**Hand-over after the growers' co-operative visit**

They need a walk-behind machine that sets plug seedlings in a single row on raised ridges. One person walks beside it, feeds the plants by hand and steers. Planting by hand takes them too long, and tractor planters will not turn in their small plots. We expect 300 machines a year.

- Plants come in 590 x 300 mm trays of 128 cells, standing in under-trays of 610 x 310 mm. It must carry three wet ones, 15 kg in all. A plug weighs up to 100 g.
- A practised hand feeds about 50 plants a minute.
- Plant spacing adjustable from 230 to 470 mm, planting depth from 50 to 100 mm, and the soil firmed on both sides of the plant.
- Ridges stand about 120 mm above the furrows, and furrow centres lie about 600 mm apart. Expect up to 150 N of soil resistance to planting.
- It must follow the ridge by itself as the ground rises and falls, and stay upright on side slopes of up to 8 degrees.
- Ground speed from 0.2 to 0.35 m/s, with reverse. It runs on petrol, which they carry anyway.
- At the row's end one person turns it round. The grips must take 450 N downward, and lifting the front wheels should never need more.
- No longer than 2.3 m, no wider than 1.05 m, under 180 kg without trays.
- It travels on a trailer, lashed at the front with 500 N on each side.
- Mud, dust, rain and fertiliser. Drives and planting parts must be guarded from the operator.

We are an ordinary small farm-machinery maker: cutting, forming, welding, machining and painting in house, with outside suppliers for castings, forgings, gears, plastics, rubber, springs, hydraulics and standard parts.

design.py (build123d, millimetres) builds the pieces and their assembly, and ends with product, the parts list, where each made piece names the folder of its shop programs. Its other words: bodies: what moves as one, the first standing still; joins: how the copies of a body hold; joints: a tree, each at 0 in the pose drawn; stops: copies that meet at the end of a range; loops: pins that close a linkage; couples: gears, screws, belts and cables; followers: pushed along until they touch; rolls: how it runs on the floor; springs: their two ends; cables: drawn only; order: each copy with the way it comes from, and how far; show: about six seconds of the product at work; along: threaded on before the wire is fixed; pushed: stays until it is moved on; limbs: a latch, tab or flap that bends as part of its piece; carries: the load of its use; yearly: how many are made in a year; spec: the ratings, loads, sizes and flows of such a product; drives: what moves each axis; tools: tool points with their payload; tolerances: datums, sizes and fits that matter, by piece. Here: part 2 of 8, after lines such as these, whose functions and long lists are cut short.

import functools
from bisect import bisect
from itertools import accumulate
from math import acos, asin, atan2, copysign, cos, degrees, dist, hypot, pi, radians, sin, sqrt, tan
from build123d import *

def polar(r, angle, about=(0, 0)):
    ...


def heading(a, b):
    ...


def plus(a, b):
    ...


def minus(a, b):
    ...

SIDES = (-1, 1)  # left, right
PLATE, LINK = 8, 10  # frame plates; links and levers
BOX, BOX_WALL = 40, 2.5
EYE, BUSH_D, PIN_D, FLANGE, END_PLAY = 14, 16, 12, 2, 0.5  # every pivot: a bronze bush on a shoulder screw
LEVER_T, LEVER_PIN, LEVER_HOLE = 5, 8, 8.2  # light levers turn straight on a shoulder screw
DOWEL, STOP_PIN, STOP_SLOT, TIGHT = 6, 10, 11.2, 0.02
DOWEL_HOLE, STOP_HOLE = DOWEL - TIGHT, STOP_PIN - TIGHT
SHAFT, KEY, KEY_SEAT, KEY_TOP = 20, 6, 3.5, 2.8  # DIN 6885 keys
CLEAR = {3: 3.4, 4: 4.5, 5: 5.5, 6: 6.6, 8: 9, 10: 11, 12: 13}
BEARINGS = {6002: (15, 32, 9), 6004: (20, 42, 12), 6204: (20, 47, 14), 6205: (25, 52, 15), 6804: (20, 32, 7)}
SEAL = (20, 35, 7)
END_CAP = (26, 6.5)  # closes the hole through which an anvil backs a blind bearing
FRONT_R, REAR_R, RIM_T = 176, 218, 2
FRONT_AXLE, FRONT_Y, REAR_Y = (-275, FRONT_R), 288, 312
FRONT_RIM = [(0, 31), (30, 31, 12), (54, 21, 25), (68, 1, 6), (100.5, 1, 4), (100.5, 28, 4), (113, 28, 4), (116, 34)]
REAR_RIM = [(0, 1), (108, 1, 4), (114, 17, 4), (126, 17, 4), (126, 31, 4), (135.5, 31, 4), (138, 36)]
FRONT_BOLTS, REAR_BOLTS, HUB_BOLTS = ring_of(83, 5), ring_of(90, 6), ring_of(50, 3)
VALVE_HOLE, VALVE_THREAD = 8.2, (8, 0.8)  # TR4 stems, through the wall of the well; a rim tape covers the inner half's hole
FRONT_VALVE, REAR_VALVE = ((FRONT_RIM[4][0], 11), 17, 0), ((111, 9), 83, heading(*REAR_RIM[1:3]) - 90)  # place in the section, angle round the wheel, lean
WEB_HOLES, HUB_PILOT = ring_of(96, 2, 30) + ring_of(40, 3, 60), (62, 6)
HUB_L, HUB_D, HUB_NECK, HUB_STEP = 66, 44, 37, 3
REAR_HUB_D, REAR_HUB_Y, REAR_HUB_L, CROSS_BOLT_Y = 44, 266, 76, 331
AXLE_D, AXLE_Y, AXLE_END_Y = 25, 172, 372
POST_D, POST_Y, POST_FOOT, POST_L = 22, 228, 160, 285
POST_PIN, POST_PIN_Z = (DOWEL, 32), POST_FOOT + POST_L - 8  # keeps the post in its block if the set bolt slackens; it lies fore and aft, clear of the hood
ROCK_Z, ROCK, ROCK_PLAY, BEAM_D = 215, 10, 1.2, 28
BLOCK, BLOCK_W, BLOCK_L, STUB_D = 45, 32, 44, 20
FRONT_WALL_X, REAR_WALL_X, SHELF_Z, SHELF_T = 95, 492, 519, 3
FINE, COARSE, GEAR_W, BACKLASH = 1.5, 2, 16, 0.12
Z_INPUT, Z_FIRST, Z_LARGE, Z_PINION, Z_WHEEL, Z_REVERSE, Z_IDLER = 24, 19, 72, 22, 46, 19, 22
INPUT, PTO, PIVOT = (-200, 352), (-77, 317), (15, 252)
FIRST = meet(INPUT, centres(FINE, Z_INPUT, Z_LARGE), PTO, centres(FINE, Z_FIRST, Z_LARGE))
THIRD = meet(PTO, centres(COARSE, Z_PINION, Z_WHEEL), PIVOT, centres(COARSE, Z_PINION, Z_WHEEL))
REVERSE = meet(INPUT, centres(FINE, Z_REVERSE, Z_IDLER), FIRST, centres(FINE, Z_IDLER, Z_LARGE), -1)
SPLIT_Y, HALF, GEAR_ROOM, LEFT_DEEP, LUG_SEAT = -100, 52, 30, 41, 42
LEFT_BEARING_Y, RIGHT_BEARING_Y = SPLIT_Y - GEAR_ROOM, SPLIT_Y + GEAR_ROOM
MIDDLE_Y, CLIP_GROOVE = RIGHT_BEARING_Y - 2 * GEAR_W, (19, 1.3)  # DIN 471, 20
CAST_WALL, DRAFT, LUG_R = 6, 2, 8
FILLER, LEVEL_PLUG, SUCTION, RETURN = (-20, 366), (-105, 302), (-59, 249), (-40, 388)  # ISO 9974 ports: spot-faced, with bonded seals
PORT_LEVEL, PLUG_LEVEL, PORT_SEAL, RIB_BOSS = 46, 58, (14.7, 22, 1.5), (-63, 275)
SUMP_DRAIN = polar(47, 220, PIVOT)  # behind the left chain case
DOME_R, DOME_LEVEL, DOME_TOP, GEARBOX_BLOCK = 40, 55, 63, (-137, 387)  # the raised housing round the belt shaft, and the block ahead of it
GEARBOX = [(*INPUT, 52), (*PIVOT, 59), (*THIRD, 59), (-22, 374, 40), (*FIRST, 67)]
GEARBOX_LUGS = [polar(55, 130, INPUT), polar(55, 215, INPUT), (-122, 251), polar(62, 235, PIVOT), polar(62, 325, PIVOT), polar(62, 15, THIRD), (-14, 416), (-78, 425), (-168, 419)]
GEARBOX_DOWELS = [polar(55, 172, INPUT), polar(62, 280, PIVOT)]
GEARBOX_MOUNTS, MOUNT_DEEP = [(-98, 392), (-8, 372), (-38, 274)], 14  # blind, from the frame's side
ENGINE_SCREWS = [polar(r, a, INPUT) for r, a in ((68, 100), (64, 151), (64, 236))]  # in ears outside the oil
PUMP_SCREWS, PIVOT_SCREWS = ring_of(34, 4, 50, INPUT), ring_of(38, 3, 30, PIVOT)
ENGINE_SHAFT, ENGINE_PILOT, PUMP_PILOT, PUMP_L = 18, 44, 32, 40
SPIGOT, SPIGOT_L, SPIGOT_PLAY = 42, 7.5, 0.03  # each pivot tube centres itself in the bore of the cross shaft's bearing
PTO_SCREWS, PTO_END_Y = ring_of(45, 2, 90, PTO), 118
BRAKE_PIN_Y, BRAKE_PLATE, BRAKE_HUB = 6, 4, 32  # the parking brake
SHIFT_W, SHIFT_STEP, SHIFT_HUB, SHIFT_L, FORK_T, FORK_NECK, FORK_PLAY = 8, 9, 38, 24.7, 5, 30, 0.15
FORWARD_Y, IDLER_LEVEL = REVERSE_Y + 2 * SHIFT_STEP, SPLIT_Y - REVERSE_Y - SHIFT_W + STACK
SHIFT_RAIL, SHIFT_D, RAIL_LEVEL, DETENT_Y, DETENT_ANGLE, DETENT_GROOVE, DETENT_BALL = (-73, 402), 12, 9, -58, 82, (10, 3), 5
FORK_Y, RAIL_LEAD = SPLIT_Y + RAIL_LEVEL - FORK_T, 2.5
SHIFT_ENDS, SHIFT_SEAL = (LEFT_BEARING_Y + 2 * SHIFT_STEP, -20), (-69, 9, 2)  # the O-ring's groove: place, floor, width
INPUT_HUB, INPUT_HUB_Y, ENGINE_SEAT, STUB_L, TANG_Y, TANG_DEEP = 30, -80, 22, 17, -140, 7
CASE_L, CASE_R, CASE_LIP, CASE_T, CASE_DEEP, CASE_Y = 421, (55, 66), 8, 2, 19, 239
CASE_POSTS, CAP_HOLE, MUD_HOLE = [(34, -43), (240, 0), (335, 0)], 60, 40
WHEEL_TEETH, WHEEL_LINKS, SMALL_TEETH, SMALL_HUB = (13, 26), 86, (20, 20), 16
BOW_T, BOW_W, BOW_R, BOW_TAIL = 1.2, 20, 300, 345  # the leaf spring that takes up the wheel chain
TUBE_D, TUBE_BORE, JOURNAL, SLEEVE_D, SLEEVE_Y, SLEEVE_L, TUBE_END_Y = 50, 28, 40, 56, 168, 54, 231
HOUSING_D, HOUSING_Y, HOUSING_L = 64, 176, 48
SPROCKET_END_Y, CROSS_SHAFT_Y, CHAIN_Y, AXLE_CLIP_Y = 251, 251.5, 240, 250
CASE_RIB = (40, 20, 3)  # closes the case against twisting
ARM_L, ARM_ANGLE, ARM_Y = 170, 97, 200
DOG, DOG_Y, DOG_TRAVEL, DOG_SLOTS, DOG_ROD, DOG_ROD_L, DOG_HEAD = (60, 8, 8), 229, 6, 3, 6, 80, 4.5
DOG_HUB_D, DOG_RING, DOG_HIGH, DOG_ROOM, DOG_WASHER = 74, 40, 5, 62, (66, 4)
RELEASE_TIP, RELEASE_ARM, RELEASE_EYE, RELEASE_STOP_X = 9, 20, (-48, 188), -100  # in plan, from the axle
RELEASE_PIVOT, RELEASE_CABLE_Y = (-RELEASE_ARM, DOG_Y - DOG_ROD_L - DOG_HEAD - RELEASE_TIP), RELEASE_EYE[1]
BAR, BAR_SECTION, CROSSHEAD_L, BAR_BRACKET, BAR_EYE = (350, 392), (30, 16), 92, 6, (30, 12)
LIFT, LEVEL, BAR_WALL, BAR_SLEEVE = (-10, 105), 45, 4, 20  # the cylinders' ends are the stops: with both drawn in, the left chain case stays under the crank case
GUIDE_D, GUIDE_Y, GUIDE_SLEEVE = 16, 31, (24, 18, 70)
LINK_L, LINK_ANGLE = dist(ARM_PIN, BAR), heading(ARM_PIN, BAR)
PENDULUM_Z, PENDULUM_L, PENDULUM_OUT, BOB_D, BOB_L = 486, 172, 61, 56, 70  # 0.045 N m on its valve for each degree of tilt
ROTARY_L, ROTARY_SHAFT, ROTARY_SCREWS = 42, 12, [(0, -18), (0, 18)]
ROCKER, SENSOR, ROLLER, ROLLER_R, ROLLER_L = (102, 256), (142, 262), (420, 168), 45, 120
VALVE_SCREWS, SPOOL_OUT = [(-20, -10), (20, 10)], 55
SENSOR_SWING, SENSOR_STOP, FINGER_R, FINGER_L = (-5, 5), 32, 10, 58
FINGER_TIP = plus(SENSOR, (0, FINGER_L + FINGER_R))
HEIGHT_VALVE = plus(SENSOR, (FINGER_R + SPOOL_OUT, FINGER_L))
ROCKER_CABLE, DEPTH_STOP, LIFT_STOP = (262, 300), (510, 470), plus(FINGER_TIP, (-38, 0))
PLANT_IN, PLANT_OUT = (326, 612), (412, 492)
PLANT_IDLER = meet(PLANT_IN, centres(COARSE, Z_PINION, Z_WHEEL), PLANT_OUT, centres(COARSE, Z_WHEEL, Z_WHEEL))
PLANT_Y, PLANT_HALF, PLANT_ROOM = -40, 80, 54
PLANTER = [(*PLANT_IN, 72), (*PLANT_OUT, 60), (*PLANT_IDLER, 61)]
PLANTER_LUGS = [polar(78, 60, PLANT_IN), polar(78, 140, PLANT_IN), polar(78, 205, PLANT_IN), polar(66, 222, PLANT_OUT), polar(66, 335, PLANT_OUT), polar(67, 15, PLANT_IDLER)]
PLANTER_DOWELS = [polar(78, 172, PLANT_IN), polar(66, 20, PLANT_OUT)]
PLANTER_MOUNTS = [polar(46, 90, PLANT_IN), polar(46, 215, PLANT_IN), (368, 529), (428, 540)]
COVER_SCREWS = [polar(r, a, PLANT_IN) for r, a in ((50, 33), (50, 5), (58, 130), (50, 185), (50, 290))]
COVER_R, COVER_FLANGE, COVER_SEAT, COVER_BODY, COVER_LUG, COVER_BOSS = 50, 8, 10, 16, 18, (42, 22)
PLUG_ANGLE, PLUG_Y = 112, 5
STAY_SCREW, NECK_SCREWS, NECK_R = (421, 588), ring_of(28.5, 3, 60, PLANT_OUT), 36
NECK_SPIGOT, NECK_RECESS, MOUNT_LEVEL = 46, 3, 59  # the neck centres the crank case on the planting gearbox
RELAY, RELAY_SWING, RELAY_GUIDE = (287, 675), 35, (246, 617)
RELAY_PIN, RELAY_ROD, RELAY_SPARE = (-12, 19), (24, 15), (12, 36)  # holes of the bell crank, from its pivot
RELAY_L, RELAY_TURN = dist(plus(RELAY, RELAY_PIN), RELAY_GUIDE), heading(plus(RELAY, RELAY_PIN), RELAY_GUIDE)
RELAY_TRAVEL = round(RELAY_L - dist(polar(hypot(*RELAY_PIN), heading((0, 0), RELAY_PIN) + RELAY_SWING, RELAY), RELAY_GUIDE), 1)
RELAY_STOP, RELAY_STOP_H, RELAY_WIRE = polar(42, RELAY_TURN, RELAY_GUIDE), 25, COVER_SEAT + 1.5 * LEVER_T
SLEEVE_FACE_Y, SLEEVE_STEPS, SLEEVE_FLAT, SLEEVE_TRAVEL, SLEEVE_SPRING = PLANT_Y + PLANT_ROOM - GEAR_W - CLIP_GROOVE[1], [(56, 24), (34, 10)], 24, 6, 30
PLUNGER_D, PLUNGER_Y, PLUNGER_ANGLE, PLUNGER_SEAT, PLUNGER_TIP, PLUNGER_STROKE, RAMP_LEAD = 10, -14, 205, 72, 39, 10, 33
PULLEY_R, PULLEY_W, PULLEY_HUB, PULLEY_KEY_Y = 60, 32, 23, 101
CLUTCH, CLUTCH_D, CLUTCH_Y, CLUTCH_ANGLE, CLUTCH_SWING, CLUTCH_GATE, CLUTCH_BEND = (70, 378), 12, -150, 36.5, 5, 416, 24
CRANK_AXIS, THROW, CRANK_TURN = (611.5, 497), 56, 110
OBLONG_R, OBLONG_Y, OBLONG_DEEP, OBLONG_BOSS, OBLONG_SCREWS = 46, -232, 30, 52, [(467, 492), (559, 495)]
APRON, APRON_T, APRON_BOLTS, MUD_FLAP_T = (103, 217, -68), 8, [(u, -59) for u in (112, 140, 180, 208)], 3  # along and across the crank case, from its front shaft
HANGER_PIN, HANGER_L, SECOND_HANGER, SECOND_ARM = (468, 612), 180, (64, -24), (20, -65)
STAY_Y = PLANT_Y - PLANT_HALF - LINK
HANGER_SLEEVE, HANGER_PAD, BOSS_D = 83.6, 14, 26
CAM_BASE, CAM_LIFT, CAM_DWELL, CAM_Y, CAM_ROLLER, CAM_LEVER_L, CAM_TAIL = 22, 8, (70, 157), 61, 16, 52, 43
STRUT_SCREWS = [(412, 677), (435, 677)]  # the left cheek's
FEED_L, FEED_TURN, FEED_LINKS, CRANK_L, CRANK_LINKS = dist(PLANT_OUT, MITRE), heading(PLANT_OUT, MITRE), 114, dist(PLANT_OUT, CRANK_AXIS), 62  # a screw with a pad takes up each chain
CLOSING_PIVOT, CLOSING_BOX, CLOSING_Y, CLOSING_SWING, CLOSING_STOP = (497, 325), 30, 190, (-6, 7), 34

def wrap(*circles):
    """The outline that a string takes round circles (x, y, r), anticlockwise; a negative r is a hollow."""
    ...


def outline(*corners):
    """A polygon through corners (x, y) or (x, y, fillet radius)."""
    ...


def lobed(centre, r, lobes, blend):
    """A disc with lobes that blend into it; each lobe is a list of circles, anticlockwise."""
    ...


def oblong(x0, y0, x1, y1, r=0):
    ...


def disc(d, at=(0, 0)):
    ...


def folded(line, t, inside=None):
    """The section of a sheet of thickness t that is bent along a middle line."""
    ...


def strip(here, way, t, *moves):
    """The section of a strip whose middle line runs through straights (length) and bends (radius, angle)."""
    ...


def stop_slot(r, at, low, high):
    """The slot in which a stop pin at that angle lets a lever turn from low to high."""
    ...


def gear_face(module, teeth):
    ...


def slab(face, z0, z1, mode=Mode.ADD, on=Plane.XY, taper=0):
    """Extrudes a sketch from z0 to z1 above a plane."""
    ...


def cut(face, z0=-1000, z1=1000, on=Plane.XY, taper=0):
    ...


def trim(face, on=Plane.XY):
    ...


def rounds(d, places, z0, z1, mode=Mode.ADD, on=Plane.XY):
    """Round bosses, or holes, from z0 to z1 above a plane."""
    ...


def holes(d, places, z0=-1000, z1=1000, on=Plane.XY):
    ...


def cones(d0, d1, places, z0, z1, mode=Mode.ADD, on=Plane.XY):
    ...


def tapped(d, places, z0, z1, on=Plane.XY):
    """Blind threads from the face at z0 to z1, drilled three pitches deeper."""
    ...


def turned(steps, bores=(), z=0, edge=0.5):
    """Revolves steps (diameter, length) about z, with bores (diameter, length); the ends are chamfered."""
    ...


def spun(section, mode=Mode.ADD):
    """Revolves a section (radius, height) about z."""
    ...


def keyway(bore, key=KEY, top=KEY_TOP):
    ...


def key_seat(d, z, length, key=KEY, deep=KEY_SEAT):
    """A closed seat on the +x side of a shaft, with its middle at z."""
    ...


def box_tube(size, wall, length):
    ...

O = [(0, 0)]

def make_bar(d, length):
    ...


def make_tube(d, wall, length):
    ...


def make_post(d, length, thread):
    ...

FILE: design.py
def make_end_plate():
    with BuildPart() as p:
        slab(oblong(-BOX / 2, -BOX / 2, BOX / 2, BOX / 2, 4), 0, LINK)
        holes(10, O)
    return p.part


def make_stop_plate():
    with BuildPart() as p:
        slab(wrap((-16, 16, 4), (-16, -16, 4), (16, -16, 4), (CLOSING_STOP, 0, 13), (16, 16, 4)), 0, LINK)
        holes(10, O)
        holes(STOP_HOLE, [(CLOSING_STOP, 0)])
    return p.part


# ---------------------------------------------------------------- wheels and front axle
def rim_section(line, centre_hole):
    r, z = line[-1]
    return (folded([(centre_hole / 2, line[0][1]), *line[1:-1], (r + 1, z + 2)], RIM_T) & oblong(0, -1, r + 5, z)).faces()[0]


def valve_plane(place, angle, lean):
    """In the middle of the rim's wall, with z along the stem."""
    way = polar(-1, lean)
    return Plane((*polar(place[0], angle), place[1]), (*polar(1, angle + 90), 0), (*polar(way[0], angle), way[1]))


def make_front_rim():
    with BuildPart() as p:
        spun(rim_section(FRONT_RIM, HUB_NECK + 0.3))
        holes(CLEAR[8], FRONT_BOLTS)
        holes(VALVE_HOLE, O, -4, 4, valve_plane(*FRONT_VALVE))
    return p.part


def make_rear_rim():
    with BuildPart() as p:
        spun(rim_section(REAR_RIM, HUB_PILOT[0] + 0.4))
        holes(CLEAR[8], REAR_BOLTS)
        holes(CLEAR[10], HUB_BOLTS)
        holes(7, WEB_HOLES)
        holes(VALVE_HOLE, O, -4, 4, valve_plane(*REAR_VALVE))
    return p.part


def make_hub():
    _, seat, wide = BEARINGS[6002]
    with BuildPart() as p:
        turned([(HUB_NECK, HUB_STEP), (HUB_D, HUB_L - 2 * HUB_STEP), (HUB_NECK, HUB_STEP)], [(seat - TIGHT, wide), (27, HUB_L - 2 * wide), (seat - TIGHT, wide)])
    return p.part


def make_spindle_housing():
    return make_hub()


def make_hub_spacer():
    return make_tube(20, 2, HUB_L - 2 * BEARINGS[6002][2])


def make_stub_axle():
    with BuildPart() as p:
        turned([(12, POST_D), (STUB_D, FRONT_Y - HUB_L / 2 - POST_Y - POST_D / 2), (15, HUB_L - 1), (12, 20.5)])
    return p.part


def make_front_post():
    with BuildPart() as p:
        rounds(POST_D, O, 0, POST_L)
        holes(12.1, [(0, FRONT_R - POST_FOOT)], on=Plane.XZ)
        holes(POST_PIN[0] - TIGHT, [(0, POST_PIN_Z - POST_FOOT)], on=Plane.YZ)
    return p.part


def make_axle_block():
    with BuildPart() as p:
        slab(oblong(-BLOCK / 2, -BLOCK_W / 2, BLOCK / 2, BLOCK_W / 2), -BLOCK_L / 2, BLOCK_L / 2)
        holes(POST_D + 0.1, O)
        holes(10, O, -BLOCK, 0, Plane.YZ)
    return p.part


def make_axle_beam():
    return make_tube(BEAM_D, 4, POST_Y - BLOCK_W)


def make_rock_pin():
    return make_bar(POST_D, BLOCK_L + 2 * PLATE + 5)


def make_rear_hub():
    with BuildPart() as p:
        turned([(REAR_HUB_D, REAR_HUB_L)], [(AXLE_D + 0.1, REAR_HUB_L)], edge=1)
        holes(8.2, [(0, CROSS_BOLT_Y - REAR_HUB_Y)], on=Plane.XZ)
    return p.part


def make_hub_flange():
    with BuildPart() as p:
        slab(wrap(*(c for q in HUB_BOLTS for c in ((*q, 14), (0, 0, 42)))), 0, LINK)
        holes(REAR_HUB_D + 0.2, O)
        holes(10, HUB_BOLTS)
    return p.part


def make_hub_pilot():
    with BuildPart() as p:
        rounds(HUB_PILOT[0], O, 0, HUB_PILOT[1])
        holes(REAR_HUB_D + 0.2, O)
    return p.part


def rear_axle_blank():
    grooves = (HOUSING_Y - 1.35 - AXLE_Y, AXLE_CLIP_Y - AXLE_Y)
    with BuildPart() as p:
        turned([(AXLE_D, grooves[0]), (23.9, 1.3), (AXLE_D, grooves[1] - grooves[0] - 1.3), (23.9, 1.3), (AXLE_D, AXLE_END_Y - AXLE_Y - grooves[1] - 1.3)], edge=1)
    return p.part


DOG_SLOT = (DOG[1] + 0.2, DOG_Y - AXLE_Y - 0.2, DOG_Y - AXLE_Y + DOG[2] + DOG_TRAVEL + 0.2)  # width; where its straight part begins and ends


def make_rear_axle():
    blank, (wide, start, end) = rear_axle_blank(), DOG_SLOT
    with BuildPart() as p:
        add(blank)
        cut(wrap((0, start, wide / 2), (0, end, wide / 2)), on=Plane.YZ)
        holes(DOG_ROD + 0.2, O, 0, start)
        holes(8.2, [(0, y - AXLE_Y) for y in (CROSS_BOLT_Y, CROSS_BOLT_Y + 25)], on=Plane.XZ)  # the second hole widens the track
    return p.part


# ---------------------------------------------------------------- cast cases
def boss(place, r, root, level, stock=0, mode=Mode.ADD):
    """A round boss of radius r at its level, with draft, and a fillet where it grows out of the wall."""
    up, slope = copysign(1, level - root), tan(radians(DRAFT))
    foot = r + abs(level - root) * slope
    section = outline((0, root - 2 * up), (foot + 4.1, root - 2 * up), (foot + 4, root - 0.3 * up), (foot, root + 0.2 * up, 3), (r - stock * slope, level + stock * up), (0, level + stock * up))
    revolve(Pos(*place) * (Plane.XZ * section), Axis((*place, 0), (0, 0, 1)), mode=mode)


def tub(circles, depth, floor, lugs, lug_h, inner, outer, side, stock, ribs=(), ears=()):
    """One half of a gear case as cast, its joint face at z = 0. inner: bosses (place, radius, level, pocket); outer: pads (place, radius, level, machined); ears: (outline, level)."""
    flip = lambda q: (q[0], -side * q[1])
    slope, top = tan(radians(DRAFT)), depth + (stock if not outer else 0)
    edge = lambda less: wrap(*[(*flip(c), c[2] - less + stock * slope) for c in circles][::-side])
    with BuildPart() as room:
        slab(edge(CAST_WALL), -stock, depth - floor, taper=DRAFT)
        fillet(room.edges().group_by(Axis.Z)[-1], 4)
        for place, r, level, pocket in inner:
            if pocket:
                boss(flip(place), r, depth - floor, level, stock, Mode.SUBTRACT)
                cones(pocket, pocket - 1.5, [flip(place)], level - stock, level + 9)
            else:
                cones(2 * r, 2 * (r + (depth - level) * slope), [flip(place)], level, depth, Mode.SUBTRACT)
        for place in lugs:
            cones(2 * (LUG_R + stock * slope), 2 * (LUG_R - lug_h * slope), [flip(place)], -stock, lug_h, Mode.SUBTRACT)
    with BuildPart() as p:
        slab(edge(0), -stock, top, taper=DRAFT)
        if outer:
            fillet(p.edges().group_by(Axis.Z)[-1], 6)
        for place in lugs:
            root = polar(5, heading(place, min(circles, key=lambda c: dist(place, c[:2]) - c[2])), place)
            slab(wrap(*((*flip(q), LUG_R + stock * slope) for q in (place, root))), -stock, lug_h, taper=DRAFT)
        for ear, level in ears:
            slab(wrap(*[(*flip(c), c[2] + stock * slope) for c in ear][::-side]), -stock, level, taper=DRAFT)
        for place, r, level, machined in outer:
            if r > 2 * LUG_R:
                boss(flip(place), r, depth, level, stock * machined)
            else:
                cones(2 * (r + (level - depth + 5) * slope), 2 * (r - stock * machined * slope), [flip(place)], depth - 5, level + stock * machined)
        for rib, level in ribs:
            slab(wrap(*rib), depth - 5, level, taper=DRAFT)
        add(room.part, mode=Mode.SUBTRACT)
    return p.part


def flipped(places):
    return [(x, -z) for x, z in places]


def bearing_seat(size, places, level):
    d, wide = BEARINGS[size][1] - TIGHT, BEARINGS[size][2]
    holes(d, places, level - 3, level + wide)
    holes(30, places, level, level + wide + 1)  # clears the inner ring
    cones(d + 3, d, places, level - 1, level + 0.5, Mode.SUBTRACT)


def seal_seat(places, face):
    holes(SEAL[1], places, face - SEAL[2], face + 3)
    cones(SEAL[1], SEAL[1] + 3, places, face - 0.5, face + 1, Mode.SUBTRACT)
    holes(30, places)


def spigot_seat(d, place, floor, face):
    holes(d, [place], floor, face + 3)
    cones(d, d + 3, [place], face - 0.5, face + 1, Mode.SUBTRACT)


GEARBOX_BOSSES = [(q, 27, GEAR_ROOM, 34) for q in (FIRST, PTO, THIRD)] + [(PIVOT, 30, GEAR_ROOM, 39)]


def left_gearbox_casting(stock=0):
    pads = [(INPUT, 30, HALF, 1), *((q, 9, HALF, 1) for q in (*PUMP_SCREWS, REVERSE)), (PIVOT, 32, HALF, 1), *((q, 12, HALF, 1) for q in PIVOT_SCREWS), (FILLER, 17, PORT_LEVEL, 1), (FIRST, 26, 47, 0), (THIRD, 26, 47, 0),
            (PTO, DOME_R, DOME_LEVEL, 0), (PTO, 21, DOME_TOP - 3, 0), (PTO, 11, DOME_TOP, 1), (LEVEL_PLUG, 7, PLUG_LEVEL, 1), (SUCTION, 13, PORT_LEVEL, 1), (RIB_BOSS, 7, PLUG_LEVEL, 1),
            (SUMP_DRAIN, 7, PORT_LEVEL, 1)]
    tail, block = [(-88, 326, 6), (-88, 380, 6), (-97, 384, 6), (-129, 338, 6), (-135, 313, 6), (-98, 292, 6)], [(*plus(GEARBOX_BLOCK, q), 4) for q in ((-13, -7), (13, -7), (13, 7), (-13, 7))]
    ribs = [(tail, DOME_LEVEL), (block, DOME_LEVEL), ([(*PTO, 3), (*RIB_BOSS, 3)], PLUG_LEVEL - 1), ([(-44, 297, 3), (-22, 282, 3)], 50), ([(-116, 401, 3), (-92, 404, 3)], 48)]
    bosses = GEARBOX_BOSSES + [(q, 8, GEAR_ROOM + 1, 0) for q in PUMP_SCREWS + PIVOT_SCREWS] + [(REVERSE, 13, IDLER_LEVEL - stock, 0), (SHIFT_RAIL, 9, GEAR_ROOM, 0)]
    return tub(GEARBOX, LEFT_DEEP, CAST_WALL, GEARBOX_LUGS + GEARBOX_DOWELS, LUG_SEAT + 2, bosses, pads, -1, stock, ribs)


def make_left_gearbox_half():
    casting = left_gearbox_casting()
    with BuildPart() as p:
        add(casting)
        bearing_seat(6004, [FIRST, PTO, THIRD], GEAR_ROOM)
        bearing_seat(6204, [PIVOT], GEAR_ROOM)
        spigot_seat(SPIGOT, PIVOT, GEAR_ROOM, HALF)
        holes(PUMP_PILOT, [INPUT])
        holes(39, [REVERSE], 0, IDLER_LEVEL)
        tapped(10, [REVERSE], IDLER_LEVEL, IDLER_LEVEL + 10.5)
        for d, place in ((20, FILLER), (14, SUCTION), (8, LEVEL_PLUG), (8, RIB_BOSS), (8, SUMP_DRAIN), (8, PTO)):
            holes(d, [place])
        holes(CLEAR[6], GEARBOX_LUGS)
        holes(14, GEARBOX_LUGS, LUG_SEAT, HALF)
        holes(DOWEL + 0.05, GEARBOX_DOWELS, -1, 12)
        tapped(6, PUMP_SCREWS, HALF, HALF - 13)
        tapped(8, PIVOT_SCREWS, HALF, HALF - MOUNT_DEEP)
    return p.part


def right_gearbox_casting(stock=0):
    bosses = GEARBOX_BOSSES + [(q, 9, GEAR_ROOM + 1, 0) for q in GEARBOX_MOUNTS] + [(SHIFT_RAIL, 12, RAIL_LEVEL, 0)]
    ears = [([(*q, 12), (*polar(45, heading(INPUT, q), INPUT), 12)], HALF + stock) for q in ENGINE_SCREWS]
    return tub(GEARBOX, HALF, PLATE, GEARBOX_LUGS + GEARBOX_DOWELS, 28, bosses, [], 1, stock, ears=ears)


def make_right_gearbox_half():
    casting, (rail, pivot) = right_gearbox_casting(), flipped([SHIFT_RAIL, PIVOT])
    with BuildPart() as p:
        add(casting)
        bearing_seat(6004, flipped([FIRST, PTO, THIRD]), GEAR_ROOM)
        bearing_seat(6204, [pivot], GEAR_ROOM)
        seal_seat(flipped([PTO]), HALF)
        for place in flipped([FIRST, THIRD]):
            spigot_seat(END_CAP[0], place, GEAR_ROOM, HALF)
        spigot_seat(SPIGOT, pivot, GEAR_ROOM, HALF)
        holes(ENGINE_PILOT, flipped([INPUT]))
        holes(CLEAR[8], flipped(ENGINE_SCREWS))
        holes(SHIFT_D + 0.05, [rail])
        cones(SHIFT_D + 0.05, SHIFT_D + 0.05 + 8 * tan(radians(30)), [rail], RAIL_LEVEL + RAIL_LEAD, RAIL_LEVEL + RAIL_LEAD - 4, Mode.SUBTRACT)  # leads the O-ring in
        holes(14, flipped([RETURN]))
        holes(DOWEL_HOLE, flipped(GEARBOX_DOWELS), -1, 12)
        tapped(8, flipped(GEARBOX_MOUNTS), HALF, HALF - MOUNT_DEEP)
        holes(6, flipped(GEARBOX_LUGS), 0, 17)
        holes(5, flipped(GEARBOX_LUGS))
        holes(8, O, 0, 30, Plane((*rail, DETENT_Y - SPLIT_Y), (0, 0, 1), (*polar(1, -DETENT_ANGLE), 0)))
    return p.part


PLANTER_BOSSES = [(q, 27, PLANT_ROOM, 34) for q in (PLANT_IN, PLANT_IDLER)]


def left_planter_casting(stock=0):
    bosses = PLANTER_BOSSES + [(PLANT_OUT, NECK_R, PLANT_ROOM, 34), (STAY_SCREW, 9, PLANT_ROOM + 3, 0)] + [(q, 7, PLANT_ROOM + 4, 0) for q in COVER_SCREWS]
    return tub(PLANTER, PLANT_HALF, PLATE, PLANTER_LUGS + PLANTER_DOWELS, 22, bosses, [], -1, stock)


def make_left_planter_half():
    casting = left_planter_casting()
    with BuildPart() as p:
        add(casting)
        bearing_seat(6004, [PLANT_IN, PLANT_IDLER, PLANT_OUT], PLANT_ROOM)
        seal_seat([PLANT_OUT], PLANT_HALF - NECK_RECESS)
        spigot_seat(NECK_SPIGOT, PLANT_OUT, PLANT_HALF - NECK_RECESS, PLANT_HALF)
        holes(30, [PLANT_IN])
        holes(CLEAR[6], PLANTER_LUGS)
        holes(11, PLANTER_LUGS, 20, 25)
        holes(DOWEL + 0.05, PLANTER_DOWELS, -1, 12)
        holes(6, COVER_SCREWS, PLANT_HALF, PLANT_HALF - 14)
        holes(5, COVER_SCREWS)
        tapped(6, NECK_SCREWS, PLANT_HALF, PLANT_HALF - 16)
        tapped(8, [STAY_SCREW], PLANT_HALF, PLANT_HALF - 13)
    return p.part


def right_planter_casting(stock=0):
    bosses = PLANTER_BOSSES + [(PLANT_OUT, 27, PLANT_ROOM, 34)] + [(q, 9, MOUNT_LEVEL, 0) for q in PLANTER_MOUNTS]
    ear = [(*polar(u, PLUNGER_ANGLE + 90, polar(r, PLUNGER_ANGLE, PLANT_OUT)), 5) for r, u in ((50, -9), (PLUNGER_SEAT - 2, -9), (PLUNGER_SEAT - 2, 9), (50, 9))]
    return tub(PLANTER, PLANT_HALF, PLATE, PLANTER_LUGS + PLANTER_DOWELS, 26, bosses, [], 1, stock, ears=[(ear, PLUNGER_Y - PLANT_Y + 15)])


PLUNGER_PLANE = Plane((*flipped([PLANT_OUT])[0], PLUNGER_Y - PLANT_Y), (0, 0, 1), (*polar(1, -PLUNGER_ANGLE), 0))


def make_right_planter_half():
    casting = right_planter_casting()
    with BuildPart() as p:
        add(casting)
        bearing_seat(6004, flipped([PLANT_IN, PLANT_IDLER, PLANT_OUT]), PLANT_ROOM)
        seal_seat(flipped([PLANT_IN, PLANT_OUT]), PLANT_HALF)
        spigot_seat(END_CAP[0], *flipped([PLANT_IDLER]), PLANT_ROOM, PLANT_HALF)
        tapped(8, flipped(PLANTER_MOUNTS), PLANT_HALF, PLANT_HALF - MOUNT_DEEP)
        holes(27, O, PLUNGER_SEAT, PLUNGER_SEAT + 10, PLUNGER_PLANE)
        holes(16, O, 45, PLUNGER_SEAT, PLUNGER_PLANE)
        holes(DOWEL_HOLE, flipped(PLANTER_DOWELS), -1, 12)
        holes(6, flipped(PLANTER_LUGS), 0, 17)
        holes(5, flipped(PLANTER_LUGS))
        holes(12, O, 58, 78, Plane((*flipped([PLANT_IN])[0], PLUG_Y - PLANT_Y), (0, 0, 1), (*polar(1, -PLUG_ANGLE), 0)))
    return p.part


COVER_PADS = [*((q, 7.5, COVER_SEAT) for q in (*COVER_SCREWS[:2], RELAY)), *((q, 8, COVER_LUG) for q in COVER_SCREWS[2:]), (RELAY_GUIDE, 10, COVER_SEAT + LEVER_T)]  # place, radius, machined level
RELAY_STOP_PLANE = Plane((*RELAY_STOP, RELAY_WIRE), (0, 0, 1), (*polar(1, RELAY_TURN), 0))


def planter_cover_casting(stock=0):
    """Its joint face is at z = 0; the body is cut back where the clutch gate sits."""
    (a, b, c, d, e), (boss_d, boss_top), slope = COVER_SCREWS, COVER_BOSS, tan(radians(DRAFT))
    grow, lug = stock * slope, lambda q, r: (*q, r + stock * slope)
    with BuildPart() as body:
        slab(lobed(PLANT_IN, COVER_R + grow - 1, [[lug(q, 9.5)] for q in (c, d, e)], 12), -stock, COVER_BODY, taper=DRAFT)
        cut(Pos(*PLANT_IN) * Rot(0, 0, CLUTCH_ANGLE) * oblong(31, -60, 60, 60), COVER_BODY, -stock, taper=DRAFT)
    with BuildPart() as p:
        slab(lobed(PLANT_IN, COVER_R + grow, [[lug(b, 10), lug(a, 10)], [lug(c, 10.5)], [lug(d, 13)], [lug(e, 10.5)]], 12), -stock, COVER_FLANGE, taper=DRAFT)
        for ear in ((lug(c, 9), lug(RELAY, 9)), (lug(d, 12), lug(RELAY_GUIDE, 14)), (lug(RELAY_GUIDE, 11), lug(RELAY_STOP, 10))):
            slab(wrap(*ear), -stock, COVER_FLANGE, taper=DRAFT)
        add(body.part)
        boss(PLANT_IN, boss_d / 2, COVER_BODY, boss_top)
        for place, r, level in COVER_PADS:
            cones(2 * (r + (level - 4) * slope), 2 * (r - grow), [place], 4, level + stock)
        cones(16 + 2 * (RELAY_STOP_H - 4) * slope, 16, [RELAY_STOP], 4, RELAY_STOP_H)
        cones(46 + 2 * grow, 46 - 2 * COVER_SEAT * slope, [PLANT_IN], -stock, COVER_SEAT, Mode.SUBTRACT)
    return p.part


def make_planter_cover():
    casting = planter_cover_casting()
    with BuildPart() as p:
        add(casting)
        holes(CLEAR[6], COVER_SCREWS)
        holes(6, [RELAY, RELAY_GUIDE])
        holes(6.5, O, -12, 12, RELAY_STOP_PLANE)
    return p.part


def make_bell_crank():
    with BuildPart() as p:
        slab(wrap((0, 0, 8), (*RELAY_ROD, 8), (*RELAY_SPARE, 9), (*RELAY_PIN, 8)), 0, LEVER_T)
        holes(LEVER_HOLE, O)
        holes(6, [RELAY_PIN])
        holes(CLEAR[6], [RELAY_ROD, RELAY_SPARE])  # the upper hole gives the cable more leverage
    return p.part


def make_relay_link():
    """Its x runs down from the bell crank's pin; the slot slides on the guide screw, and the cable hooks in beyond it."""
    slot = [(RELAY_L - RELAY_TRAVEL, 0, LEVER_HOLE / 2), (RELAY_L, 0, LEVER_HOLE / 2)]
    with BuildPart() as p:
        slab(wrap((0, 0, 8), (RELAY_L - 18, -18, -10), (RELAY_L + 1, 0, 13), (RELAY_L - 18, 18, -10)), 0, LEVER_T)
        holes(LEVER_HOLE, O)
        cut(wrap(*slot))
        holes(3, [(RELAY_L + 9, 0)])
    return p.part


SHOE_LINE = heading(PLANT_OUT, CRANK_AXIS) - 90
SHOE_LUG = polar(OBLONG_R, SHOE_LINE, polar(CRANK_L / 2, SHOE_LINE + 90, PLANT_OUT))
ALONG_CASE = lambda u, v: polar(v, SHOE_LINE + 180, polar(u, SHOE_LINE + 90, PLANT_OUT))
FLAP_BOLTS = [ALONG_CASE(*q) for q in APRON_BOLTS]
SHOE_PLANE = Plane((*flipped([SHOE_LUG])[0], 15), (0, 0, 1), (*polar(1, -SHOE_LINE), 0))

def crank_case_casting(stock=0):
    """The oblong chain case with the hanger's bracket; its open face is at z = 0."""
    (out, axis, pin), slope = flipped([PLANT_OUT, CRANK_AXIS, HANGER_PIN]), tan(radians(DRAFT))
    edge = lambda less: wrap((*out, OBLONG_R - less + stock * slope), (*axis, OBLONG_R - less + stock * slope))
    floor, (front, rear, low) = OBLONG_DEEP - CAST_WALL, (size + way * stock * slope for size, way in zip(APRON, (-1, 1, -1)))
    with BuildPart() as room:
        slab(edge(5), -stock, floor, taper=DRAFT)
        fillet(room.edges().group_by(Axis.Z)[-1], 3)
        cones(14, 16, flipped(OBLONG_SCREWS), -stock, floor, Mode.SUBTRACT)
    with BuildPart() as p:
        slab(edge(0), -stock, OBLONG_DEEP, taper=DRAFT)
        fillet(p.edges().group_by(Axis.Z)[-1], 4)
        slab(wrap((*pin, 15 + stock * slope), (pin[0] + 26, -530, 6), (pin[0] - 26, -530, 6)), -stock, HANGER_PAD - 1, taper=DRAFT)
        cones(25, 24, [pin], HANGER_PAD - 2, HANGER_PAD + stock)
        slab(disc(2 * (9 + stock * slope), flipped([SHOE_LUG])[0]), -stock, floor, taper=DRAFT)
        slab(outline(*((*flipped([ALONG_CASE(u, v)])[0], 6) for u, v in ((front, -30), (front, low), (rear, low), (rear, -30)))), -stock, APRON_T, taper=DRAFT)
        cut(wrap((pin[0], pin[1] + 26, 8), (pin[0] + 16, -549, 4), (pin[0] - 16, -549, 4)), -stock, 5, taper=10)
        boss(out, NECK_R, OBLONG_DEEP, OBLONG_BOSS, stock)
        boss(axis, 27, OBLONG_DEEP, OBLONG_BOSS, stock)
        add(room.part, mode=Mode.SUBTRACT)
        cones(34, 32, [out, axis], floor, OBLONG_BOSS - 5, Mode.SUBTRACT)
    return p.part


def make_crank_case():
    casting, (out, axis, pin), seat = crank_case_casting(), flipped([PLANT_OUT, CRANK_AXIS, HANGER_PIN]), OBLONG_BOSS - 26
    with BuildPart() as p:
        add(casting)
        for place, count in ((out, 1), (axis, 2)):
            holes(BEARINGS[6004][1] - TIGHT, [place], 0, seat + count * BEARINGS[6004][2])
        holes(36, [out, axis])
        spigot_seat(NECK_SPIGOT, out, OBLONG_BOSS - NECK_RECESS, OBLONG_BOSS)
        holes(6, O, -8, 12, SHOE_PLANE)
        holes(CLEAR[6], flipped(NECK_SCREWS))
        holes(11, flipped(NECK_SCREWS), 0, 35)
        holes(PIN_D, [pin])
        holes(20, [pin], -1, 2)
        holes(6, flipped(OBLONG_SCREWS), 0, 16)
        holes(5, flipped(OBLONG_SCREWS))
        holes(6, flipped(FLAP_BOLTS))
    return p.part


def make_crank_case_lid():
    with BuildPart() as p:
        slab(wrap((*PLANT_OUT, OBLONG_R + 1), (*CRANK_AXIS, OBLONG_R + 1)), 0, 3)
        holes(CLEAR[6], OBLONG_SCREWS)
    return p.part


def make_mud_flap():
    """It hangs from the crank case's apron, and keeps what the rear tyre throws out of the linkage; its x runs along the case."""
    (front, rear, _), top = APRON, -OBLONG_R - 2
    with BuildPart() as p:
        slab(outline((front, top), (front, -112, 5), (front + 58, -112, 5), (front + 58, -80, 4), (rear + 4, -76, 5), (rear + 4, top)), 0, MUD_FLAP_T)
        holes(CLEAR[6], APRON_BOLTS)
    return p.part


def make_neck():
    length, spigot, nose = STAY_Y - OBLONG_Y - OBLONG_BOSS, NECK_SPIGOT - SPIGOT_PLAY, NECK_RECESS - 0.5
    with BuildPart() as p:
        turned([(spigot, LINK + nose), (2 * NECK_R, length), (spigot, nose)], [(38, length + LINK + 2 * nose)], -LINK - nose)
        holes(CLEAR[6], [minus(s, PLANT_OUT) for s in NECK_SCREWS])
    return p.part


def make_hanger_stay():
    """A strip from the neck up to the left cheek, with a low arm for the two hangers."""
    second, (front, rear) = plus(HANGER_PIN, SECOND_HANGER), STRUT_SCREWS
    with BuildPart() as p:
        slab(wrap((*PLANT_OUT, NECK_R), (478, 537, -32), (*second, EYE), (501, 619, -16), (*HANGER_PIN, EYE), (445, 621, -9), (*rear, 11), (*front, 11), (362, 565, -40)), 0, LINK)
        holes(NECK_SPIGOT + 0.2, [PLANT_OUT])
        holes(CLEAR[6], NECK_SCREWS)
        holes(CLEAR[8], [STAY_SCREW])
        holes(8, STRUT_SCREWS)
        holes(10, [HANGER_PIN, second])
    return p.part


# ---------------------------------------------------------------- gears and shafts
def spur_gear(module, teeth, hub=28, length=GEAR_W):
    with BuildPart() as p:
        slab(gear_face(module, teeth), 1, GEAR_W - 1)
        rounds(28, O, 0.05, GEAR_W - 0.05)
        if length > GEAR_W:
            rounds(hub, O, 1, length - 0.05)
        holes(SHAFT, O)
        keyway(SHAFT)
    return p.part


def make_large_gear():
    return spur_gear(FINE, Z_LARGE)


def make_gear():
    return spur_gear(COARSE, Z_WHEEL)


def make_third_gear():
    return spur_gear(COARSE, Z_WHEEL, 32, THIRD_HUB)


def make_output_gear():
    """Its hub fills the case, for a key that carries both wheels."""
    with BuildPart() as p:
        slab(gear_face(COARSE, Z_WHEEL), 1, GEAR_W - 1)
        turned([(28, 0.95), (34, 2 * GEAR_ROOM - 2), (28, 0.95)], z=0.05, edge=0)
        holes(SHAFT, O)
        keyway(SHAFT)
    return p.part


def make_pinion():
    return spur_gear(COARSE, Z_PINION)


def shifted_teeth(teeth, z):
    """Teeth that slide into mesh; their ends are chamfered."""
    tip = FINE * (teeth / 2 + 1)
    with BuildPart() as p:
        slab(gear_face(FINE, teeth), z, z + SHIFT_W)
        for face, way in ((z, 1), (z + SHIFT_W, -1)):
            spun(outline((tip - 1, face), (tip + 1, face), (tip + 1, face + 2 * way)), Mode.SUBTRACT)
    return p.part


def make_input_pinion():
    """Its z runs to the left from the shoulder of the engine's shaft; the reverse pinion's stub goes into the far end."""
    teeth = shifted_teeth(Z_INPUT, INPUT_HUB_Y - FORWARD_Y - SHIFT_W)
    with BuildPart() as p:
        add(teeth)
        rounds(INPUT_HUB, O, 0, INPUT_HUB_Y - FORWARD_Y + SHIFT_STEP)
        holes(ENGINE_SHAFT - TIGHT, O)
        keyway(ENGINE_SHAFT)
    return p.part


TANG_TOP = FORWARD_Y - SHIFT_STEP - TANG_Y


def reverse_pinion_blank():
    teeth = shifted_teeth(Z_REVERSE, SHIFT_STEP - SHIFT_W)
    with BuildPart() as p:
        turned([(ENGINE_SHAFT, STUB_L), (24, TANG_TOP)], z=-STUB_L)
        add(teeth)
    return p.part


def make_reverse_pinion():
    """Its z runs to the left from the input pinion's end."""
    blank = reverse_pinion_blank()
    with BuildPart() as p:
        add(blank)
        key_seat(ENGINE_SHAFT, -STUB_L / 2, 14)
        cut(oblong(-3, -20, 3, 20), TANG_TOP - TANG_DEEP, TANG_TOP)  # takes the pump's tang
    return p.part


def make_reverse_idler():
    teeth = shifted_teeth(Z_IDLER, LINK - SHIFT_W)
    with BuildPart() as p:
        add(teeth)
        rounds(24, O, 0, LINK)
        holes(BUSH_D, O)
    return p.part


def make_sliding_gear():
    """Its z runs to the right; the fork runs in the neck of its hub."""
    teeth, neck = shifted_teeth(Z_LARGE, 0), FORK_Y - FORWARD_Y - FORK_PLAY
    with BuildPart() as p:
        add(teeth)
        turned([(SHIFT_HUB, neck), (FORK_NECK, FORK_T + 2 * FORK_PLAY), (SHIFT_HUB, SHIFT_L - neck - FORK_T - 2 * FORK_PLAY)], edge=0)
        holes(SHAFT + 0.06, O)
        keyway(SHAFT, KEY + 0.1)
    return p.part


def make_shift_fork():
    """About the sliding gear's axis, with x toward the rail."""
    reach, r = dist(FIRST, SHIFT_RAIL), FORK_NECK / 2 + 0.5
    with BuildPart() as p:
        slab(wrap((-3, 22, 3), (-3, -22, 3), (0, 0, 26), (reach, 0, 9), (0, 0, 26)), 0, FORK_T)
        cut(wrap((0, 0, r), (-30, 0, r)))
        holes(SHIFT_D + 0.2, [(reach, 0)])
    return p.part


def make_shift_rail():
    """Its z runs to the right: a groove for the O-ring, then one for each of the three positions."""
    (start, end), (d, wide), (seal_y, seal_d, seal_w) = SHIFT_ENDS, DETENT_GROOVE, SHIFT_SEAL
    lands = [(SHIFT_D, seal_y - seal_w / 2 - start), (seal_d, seal_w), (SHIFT_D, DETENT_Y - wide / 2 - seal_y - seal_w / 2), *[(d, wide), (SHIFT_D, SHIFT_STEP - wide)] * 2, (d, wide)]
    with BuildPart() as p:
        turned([*lands, (SHIFT_D, end - DETENT_Y - 2 * SHIFT_STEP - wide / 2)], z=start)
        tapped(5, O, end, end - 10)
    return p.part


def make_first_shaft():
    """Its z runs to the left from the right bearing."""
    journal, (groove, wide) = SHAFT + TIGHT / 2, CLIP_GROOVE
    with BuildPart() as p:
        turned([(journal, JOURNAL_L), (24, GEAR_W), (journal, 2 * GEAR_ROOM - GEAR_W - wide), (groove, wide), (journal, JOURNAL_L)], z=-JOURNAL_L)
        slab(gear_face(FINE, Z_FIRST), 1, GEAR_W - 1)
        key_seat(SHAFT, RIGHT_BEARING_Y - FEATHER[0], FEATHER[1])
    return p.part


def make_shaft(start, end, keys, ends=()):
    """Ground stock from y = start to end, along -z; keys: (y, length) of its seats; ends: which of them are tapped."""
    with BuildPart() as p:
        turned([(SHAFT, end - start)], z=-end)
        for y, length in keys:
            key_seat(SHAFT, -y, length)
        for y in ends:
            tapped(8, O, -y, -y + (18 if y == end else -18))
    return p.part


JOURNAL_L, THIRD_HUB, SQUARE = 11.5, 28, KEY  # the seat of a square-ended key is one width longer than the key
PLANT_GEAR_Y = PLANT_Y + PLANT_ROOM - GEAR_W / 2
OBLONG_END_Y, FEED_END_Y = OBLONG_Y + 10, CAM_Y + LINK + SMALL_HUB
FEATHER, THIRD_KEY = (RIGHT_BEARING_Y - GEAR_W - 21, 36), (MIDDLE_Y + GEAR_W - THIRD_HUB / 2, 25)
PTO_KEYS = [(MIDDLE_Y + GEAR_W, 2 * GEAR_W + SQUARE), (PULLEY_KEY_Y, 32)]
CROSS_KEYS = [(SPLIT_Y, 56), *((s * (TUBE_END_Y + SPROCKET_END_Y) / 2, SPROCKET_END_Y - TUBE_END_Y + SQUARE) for s in SIDES)]
PLANT_IN_KEYS = [(PLANT_GEAR_Y, 14), (PULLEY_KEY_Y, 32)]
PLANT_IDLER_KEYS = [(PLANT_GEAR_Y, 14)]
PLANT_OUT_KEYS = [(-23, FEATHER[1]), (OBLONG_END_Y + SMALL_HUB / 2, SMALL_HUB + SQUARE), (FEED_END_Y - 13, 20)]


def make_pto_shaft():
    shaft = make_shaft(LEFT_BEARING_Y - JOURNAL_L, PTO_END_Y, PTO_KEYS)
    with BuildPart() as p:
        add(shaft)
        holes(DOWEL_HOLE, [(0, -BRAKE_PIN_Y)], on=Plane.XZ)
    return p.part


def make_third_shaft():
    """One piece with its pinion; its z runs to the right from the left bearing."""
    journal = SHAFT + TIGHT / 2
    with BuildPart() as p:
        turned([(journal, JOURNAL_L), (27, GEAR_W), (journal, 2 * GEAR_ROOM - GEAR_W + JOURNAL_L)], z=-JOURNAL_L)
        slab(gear_face(COARSE, Z_PINION), 1, GEAR_W - 1)
        key_seat(SHAFT, THIRD_KEY[0] - LEFT_BEARING_Y, THIRD_KEY[1])
    return p.part


def make_cross_shaft():
    """It stands proud of both sprockets: the end washers seat on it, and no bolt pulls through a bearing."""
    return make_shaft(-CROSS_SHAFT_Y, CROSS_SHAFT_Y, CROSS_KEYS, (-CROSS_SHAFT_Y, CROSS_SHAFT_Y))


def make_planter_input_shaft():
    return make_shaft(PLANT_Y - PLANT_ROOM - JOURNAL_L, PTO_END_Y, PLANT_IN_KEYS)


def make_planter_idler_shaft():
    return make_shaft(PLANT_Y - PLANT_ROOM - JOURNAL_L, PLANT_Y + PLANT_ROOM + JOURNAL_L, PLANT_IDLER_KEYS)


def make_planter_output_shaft():
    shaft, (groove, wide) = make_shaft(OBLONG_END_Y, FEED_END_Y, PLANT_OUT_KEYS, (OBLONG_END_Y, FEED_END_Y)), CLIP_GROOVE
    with BuildPart() as p:
        add(shaft)
        spun(oblong(groove / 2, -SLEEVE_FACE_Y - wide, SHAFT, -SLEEVE_FACE_Y), Mode.SUBTRACT)
    return p.part


def make_short_spacer():
    return make_tube(24, 1.5, GEAR_W - 0.1)


def make_pto_spacer():
    return make_tube(24, 1.5, MIDDLE_Y - LEFT_BEARING_Y - 0.1)


def make_long_spacer():
    return make_tube(24, 1.5, 2 * PLANT_ROOM - GEAR_W - 0.1)


# ---------------------------------------------------------------- chain cases
def case_form(grow):
    """The pressing's inside (grow = 0) or outside (grow = its thickness), standing on a plate."""
    with BuildPart() as p:
        slab(wrap(*((x, 0, r - CASE_T + grow) for x, r in zip((0, CASE_L), CASE_R))), -5, CASE_DEEP - CASE_T + grow)
        slab(oblong(-110, -120, CASE_L + 120, 120), -20, grow)
        fillet(p.edges().group_by(Axis.Z)[-1], 6 + grow)
        fillet([e for e in p.edges().filter_by_position(Axis.Z, grow - 0.01, grow + 0.01) if abs(e.center().Y) < 100 and -100 < e.center().X < CASE_L + 100], 6 - grow)
    return p.part


def case_shell():
    inside, outside = case_form(0), case_form(CASE_T)
    add(outside)
    add(inside, mode=Mode.SUBTRACT)
    trim(wrap(*((x, 0, r + CASE_LIP) for x, r in zip((0, CASE_L), CASE_R))))


def make_inner_shell():
    with BuildPart() as p:
        case_shell()
        holes(SLEEVE_D + 0.3, O)
        holes(HOUSING_D + 0.3, [(CASE_L, 0)])
    return p.part


def make_outer_shell():
    with BuildPart() as p:
        case_shell()
        holes(CAP_HOLE, O)
        holes(MUD_HOLE, [(CASE_L, 0)])
        holes(CLEAR[5], CASE_POSTS)
    return p.part


def make_case_rib():
    """Built on the inner shell; its web is coped to the sleeve and to the axle housing."""
    wide, deep, t = CASE_RIB
    y, top, ends = (wide - t) / 2, CASE_DEEP + deep - t / 2, [sqrt((d / 2 + 0.1) ** 2 - 12 ** 2) for d in (SLEEVE_D, HOUSING_D)]
    with BuildPart() as p:
        slab(folded([(-y, CASE_DEEP), (-y, top), (y, top), (y, CASE_DEEP)], t), ends[0], CASE_L - ends[1], on=Plane.YZ)
        holes(SLEEVE_D + 0.2, O)
        holes(HOUSING_D + 0.2, [(CASE_L, 0)])
    return p.part


def make_case_post():
    return make_post(10, 2 * (CASE_DEEP - CASE_T), 5)


def make_chain_bow():
    """A leaf spring: its eye grips the front post, its belly lifts the slack run, and its tail slides on the case's floor."""
    (x, y), eye = CASE_POSTS[0], 4.97 + BOW_T / 2
    belly, r = (CASE_L / 2, bow_top() - BOW_R), BOW_R - BOW_T / 2
    toe = (BOW_TAIL, 20 + BOW_T / 2 + CASE_T - CASE_R[0] - (CASE_R[1] - CASE_R[0]) * BOW_TAIL / CASE_L)
    rise, fall = heading((x, y), belly) + degrees(asin((r - eye) / dist((x, y), belly))), heading(belly, toe) - degrees(asin((r + 20) / dist(belly, toe)))
    with BuildPart() as p:
        slab(strip(polar(eye, rise, (x, y)), rise - 90, BOW_T, (eye, -270), sqrt(dist((x, y), belly) ** 2 - (r - eye) ** 2), (r, fall - rise), sqrt(dist(belly, toe) ** 2 - (r + 20) ** 2), (20, 35), 4), -BOW_W / 2, BOW_W / 2)
    return p.part


def make_case_sleeve():
    with BuildPart() as p:
        turned([(SLEEVE_D, SLEEVE_L)], [(JOURNAL + 4, SLEEVE_L)])
    return p.part


def make_axle_housing():
    _, seat, wide = BEARINGS[6205]
    with BuildPart() as p:
        turned([(HOUSING_D, HOUSING_L)], [(seat - TIGHT, wide), (46, HOUSING_L - 2 * wide), (seat - TIGHT, wide)])
    return p.part


def make_case_arm():
    with BuildPart() as p:
        slab(wrap((0, 0, 38), (ARM_L + 8, 0, 14)), 0, LINK)
        holes(SLEEVE_D + 0.2, O)
        holes(10, [(ARM_L, 0)])
        holes(7, [(100, 0), (138, 0)])
    return p.part


# ---------------------------------------------------------------- steering clutches
def dog_face(play=0):
    long, wide, _ = DOG
    return wrap(*((s * (long - wide) / 2, 0, (wide + play) / 2) for s in SIDES))


def make_draw_key():
    with BuildPart() as p:
        slab(dog_face(), 0, DOG[2])
        holes(5, O)
    return p.part


DOG_FLOOR = DOG_Y - HOUSING_Y - HOUSING_L


def sprocket_hub_blank():
    (washer, thick), length = DOG_WASHER, AXLE_CLIP_Y - HOUSING_Y - HOUSING_L - 0.2
    with BuildPart() as p:
        turned([(33, 1.5), (DOG_HUB_D, length - 1.5)], [(AXLE_D + 0.08, DOG_FLOOR), (DOG_RING, DOG_HIGH), (DOG_ROOM, length - DOG_FLOOR - DOG_HIGH - thick), (washer + 0.15, thick)])
    return p.part


def make_sprocket_hub():
    """The key drives between two of six dogs; pushed out of them, it turns freely in the counterbore, and the hub runs on its bore and on the thrust washer."""
    blank = sprocket_hub_blank()
    with BuildPart() as p:
        add(blank)
        for k in range(DOG_SLOTS):
            cut(Rot(0, 0, 180 * k / DOG_SLOTS) * dog_face(0.4), DOG_FLOOR, DOG_FLOOR + DOG_HIGH + 1)
    return p.part


def make_thrust_washer():
    with BuildPart() as p:
        turned([DOG_WASHER], [(AXLE_D + 0.05, DOG_WASHER[1])], edge=0.3)
    return p.part


def make_release_bracket():
    edge, web, (x, y) = 0.7 - HOUSING_D / 2, CASE_Y - CASE_DEEP - CASE_RIB[1], RELEASE_PIVOT
    with BuildPart() as p:
        slab(outline((edge, web), (RELEASE_STOP_X - 10, web), (RELEASE_STOP_X - 10, RELEASE_CABLE_Y - 10, 6), (-56, AXLE_Y - 12, 10), (x - 12, y - 12, 11), (x + 12, y - 12, 11), (x + 12, y + 14, 6), (edge, AXLE_Y - 16, 6)), 0, LINK)
        holes(10, [RELEASE_PIVOT])
    return p.part


def make_release_lever():
    tip, eye = (0, RELEASE_PIVOT[1]), RELEASE_EYE
    with BuildPart() as p:
        slab(wrap((*RELEASE_PIVOT, 9), (*eye, 8)), 0, LINK)
        rounds(2 * EYE - 2, [RELEASE_PIVOT], 0, LINK)
        rounds(2 * RELEASE_TIP, [tip], 0, LINK)
        holes(BUSH_D, [RELEASE_PIVOT])
        holes(CLEAR[5], [eye])
    return p.part


# ---------------------------------------------------------------- lift, levelling and ridge sensor
def make_crosshead():
    with BuildPart() as p:
        box_tube(BOX, BAR_WALL, CROSSHEAD_L)
        holes(BAR_SLEEVE + 0.2, [(0, CROSSHEAD_L / 2)], on=Plane.YZ)
        holes(GUIDE_SLEEVE[0] + 0.2, [(0, CROSSHEAD_L / 2 + s * GUIDE_Y) for s in SIDES], on=Plane.YZ)
    return p.part


def make_bar_bracket():
    """It closes the crosshead's end, and takes one half of the bar."""
    with BuildPart() as p:
        slab(outline((-BOX / 2 - 4, -BOX / 2 - 2, 4), (BOX / 2 + 4, -BOX / 2 - 2, 4), (BOX / 2 + 12, 6, 6), (BOX / 2 + 2, BOX / 2 + 3, 5), (-BOX / 2 - 4, BOX / 2 + 3, 4)), 0, BAR_BRACKET)
    return p.part


def make_balance_bar():
    wide, high = BAR_SECTION
    with BuildPart() as p:
        slab(oblong(-wide / 2, -high / 2, wide / 2, high / 2), 0, ARM_Y - BAR_EYE[1] - BAR_BRACKET - CROSSHEAD_L / 2)
    return p.part


def make_bar_eye():
    (d, t), reach = BAR_EYE, BAR_SECTION[0] / 2 + 3 - BAR_EYE[0] / 2
    with BuildPart() as p:
        slab(oblong(-d / 2 - reach, 2 - d / 2, d / 2 + reach, d / 2 - 2, 7), 0, t)
        holes(10, O)
    return p.part


def make_bar_sleeve():
    return make_tube(BAR_SLEEVE, 3.5, BOX)


def make_guide_sleeve():
    d, bore, length = GUIDE_SLEEVE
    with BuildPart() as p:
        turned([(d, length)], [(bore, length)])
    return p.part


def make_guide_rod():
    with BuildPart() as p:
        turned([(GUIDE_D, REAR_WALL_X + 3 - FRONT_WALL_X)], edge=1)
        tapped(8, O, 0, 16)
    return p.part


def make_link(length):
    with BuildPart() as p:
        slab(wrap((0, 0, EYE), (length, 0, EYE)), 0, LINK)
        holes(BUSH_D, [(0, 0), (length, 0)])
    return p.part


def make_lift_link():
    return make_link(LINK_L)


def make_pendulum():
    with BuildPart() as p:
        slab(wrap((0, 0, 16), (-12, 10 - PENDULUM_L, 0), (12, 10 - PENDULUM_L, 0)), 0, LINK)
        holes(BOB_D + 0.1, [(0, -PENDULUM_L)])
        holes(ROTARY_SHAFT + 0.02, O)
        holes(6, [(0, LINK / 2)], 0, 20, Plane.YZ)
    return p.part


def make_bob():
    return make_bar(BOB_D, BOB_L)


def make_depth_rocker():
    sensor, valve, cable = (minus(q, ROCKER) for q in (SENSOR, HEIGHT_VALVE, ROCKER_CABLE))
    with BuildPart() as p:
        slab(wrap((0, 0, EYE), (*sensor, EYE), (*cable, 9), (*plus(valve, VALVE_SCREWS[1]), 10), (*minus(LIFT_STOP, ROCKER), 11)), 0, LINK)
        holes(BUSH_D, O)
        holes(10, [sensor])
        holes(STOP_HOLE, [plus(sensor, (0, SENSOR_STOP))])
        holes(6, [plus(valve, s) for s in VALVE_SCREWS])
        holes(CLEAR[6], [cable])
    return p.part


def make_sensor_arm():
    roller = minus(ROLLER, SENSOR)
    with BuildPart() as p:
        slab(wrap((0, 0, EYE + 1), (*roller, 12)), 0, LINK)
        slab(wrap((0, 0, FINGER_R), (*minus(FINGER_TIP, SENSOR), FINGER_R)), 0, LINK)
        slab(wrap((0, 0, EYE), (0, SENSOR_STOP, 17)), 0, LINK)
        holes(BUSH_D, O)
        holes(CLEAR[5], [minus(FINGER_TIP, SENSOR)])
        holes(10, [roller])
        cut(stop_slot(SENSOR_STOP, 90, *SENSOR_SWING))
    return p.part


def make_sensor_roller():
    with BuildPart() as p:
        turned([(2 * ROLLER_R, ROLLER_L - 0.6)], [(PIN_D + 0.3, ROLLER_L - 0.6)], edge=2)
    return p.part
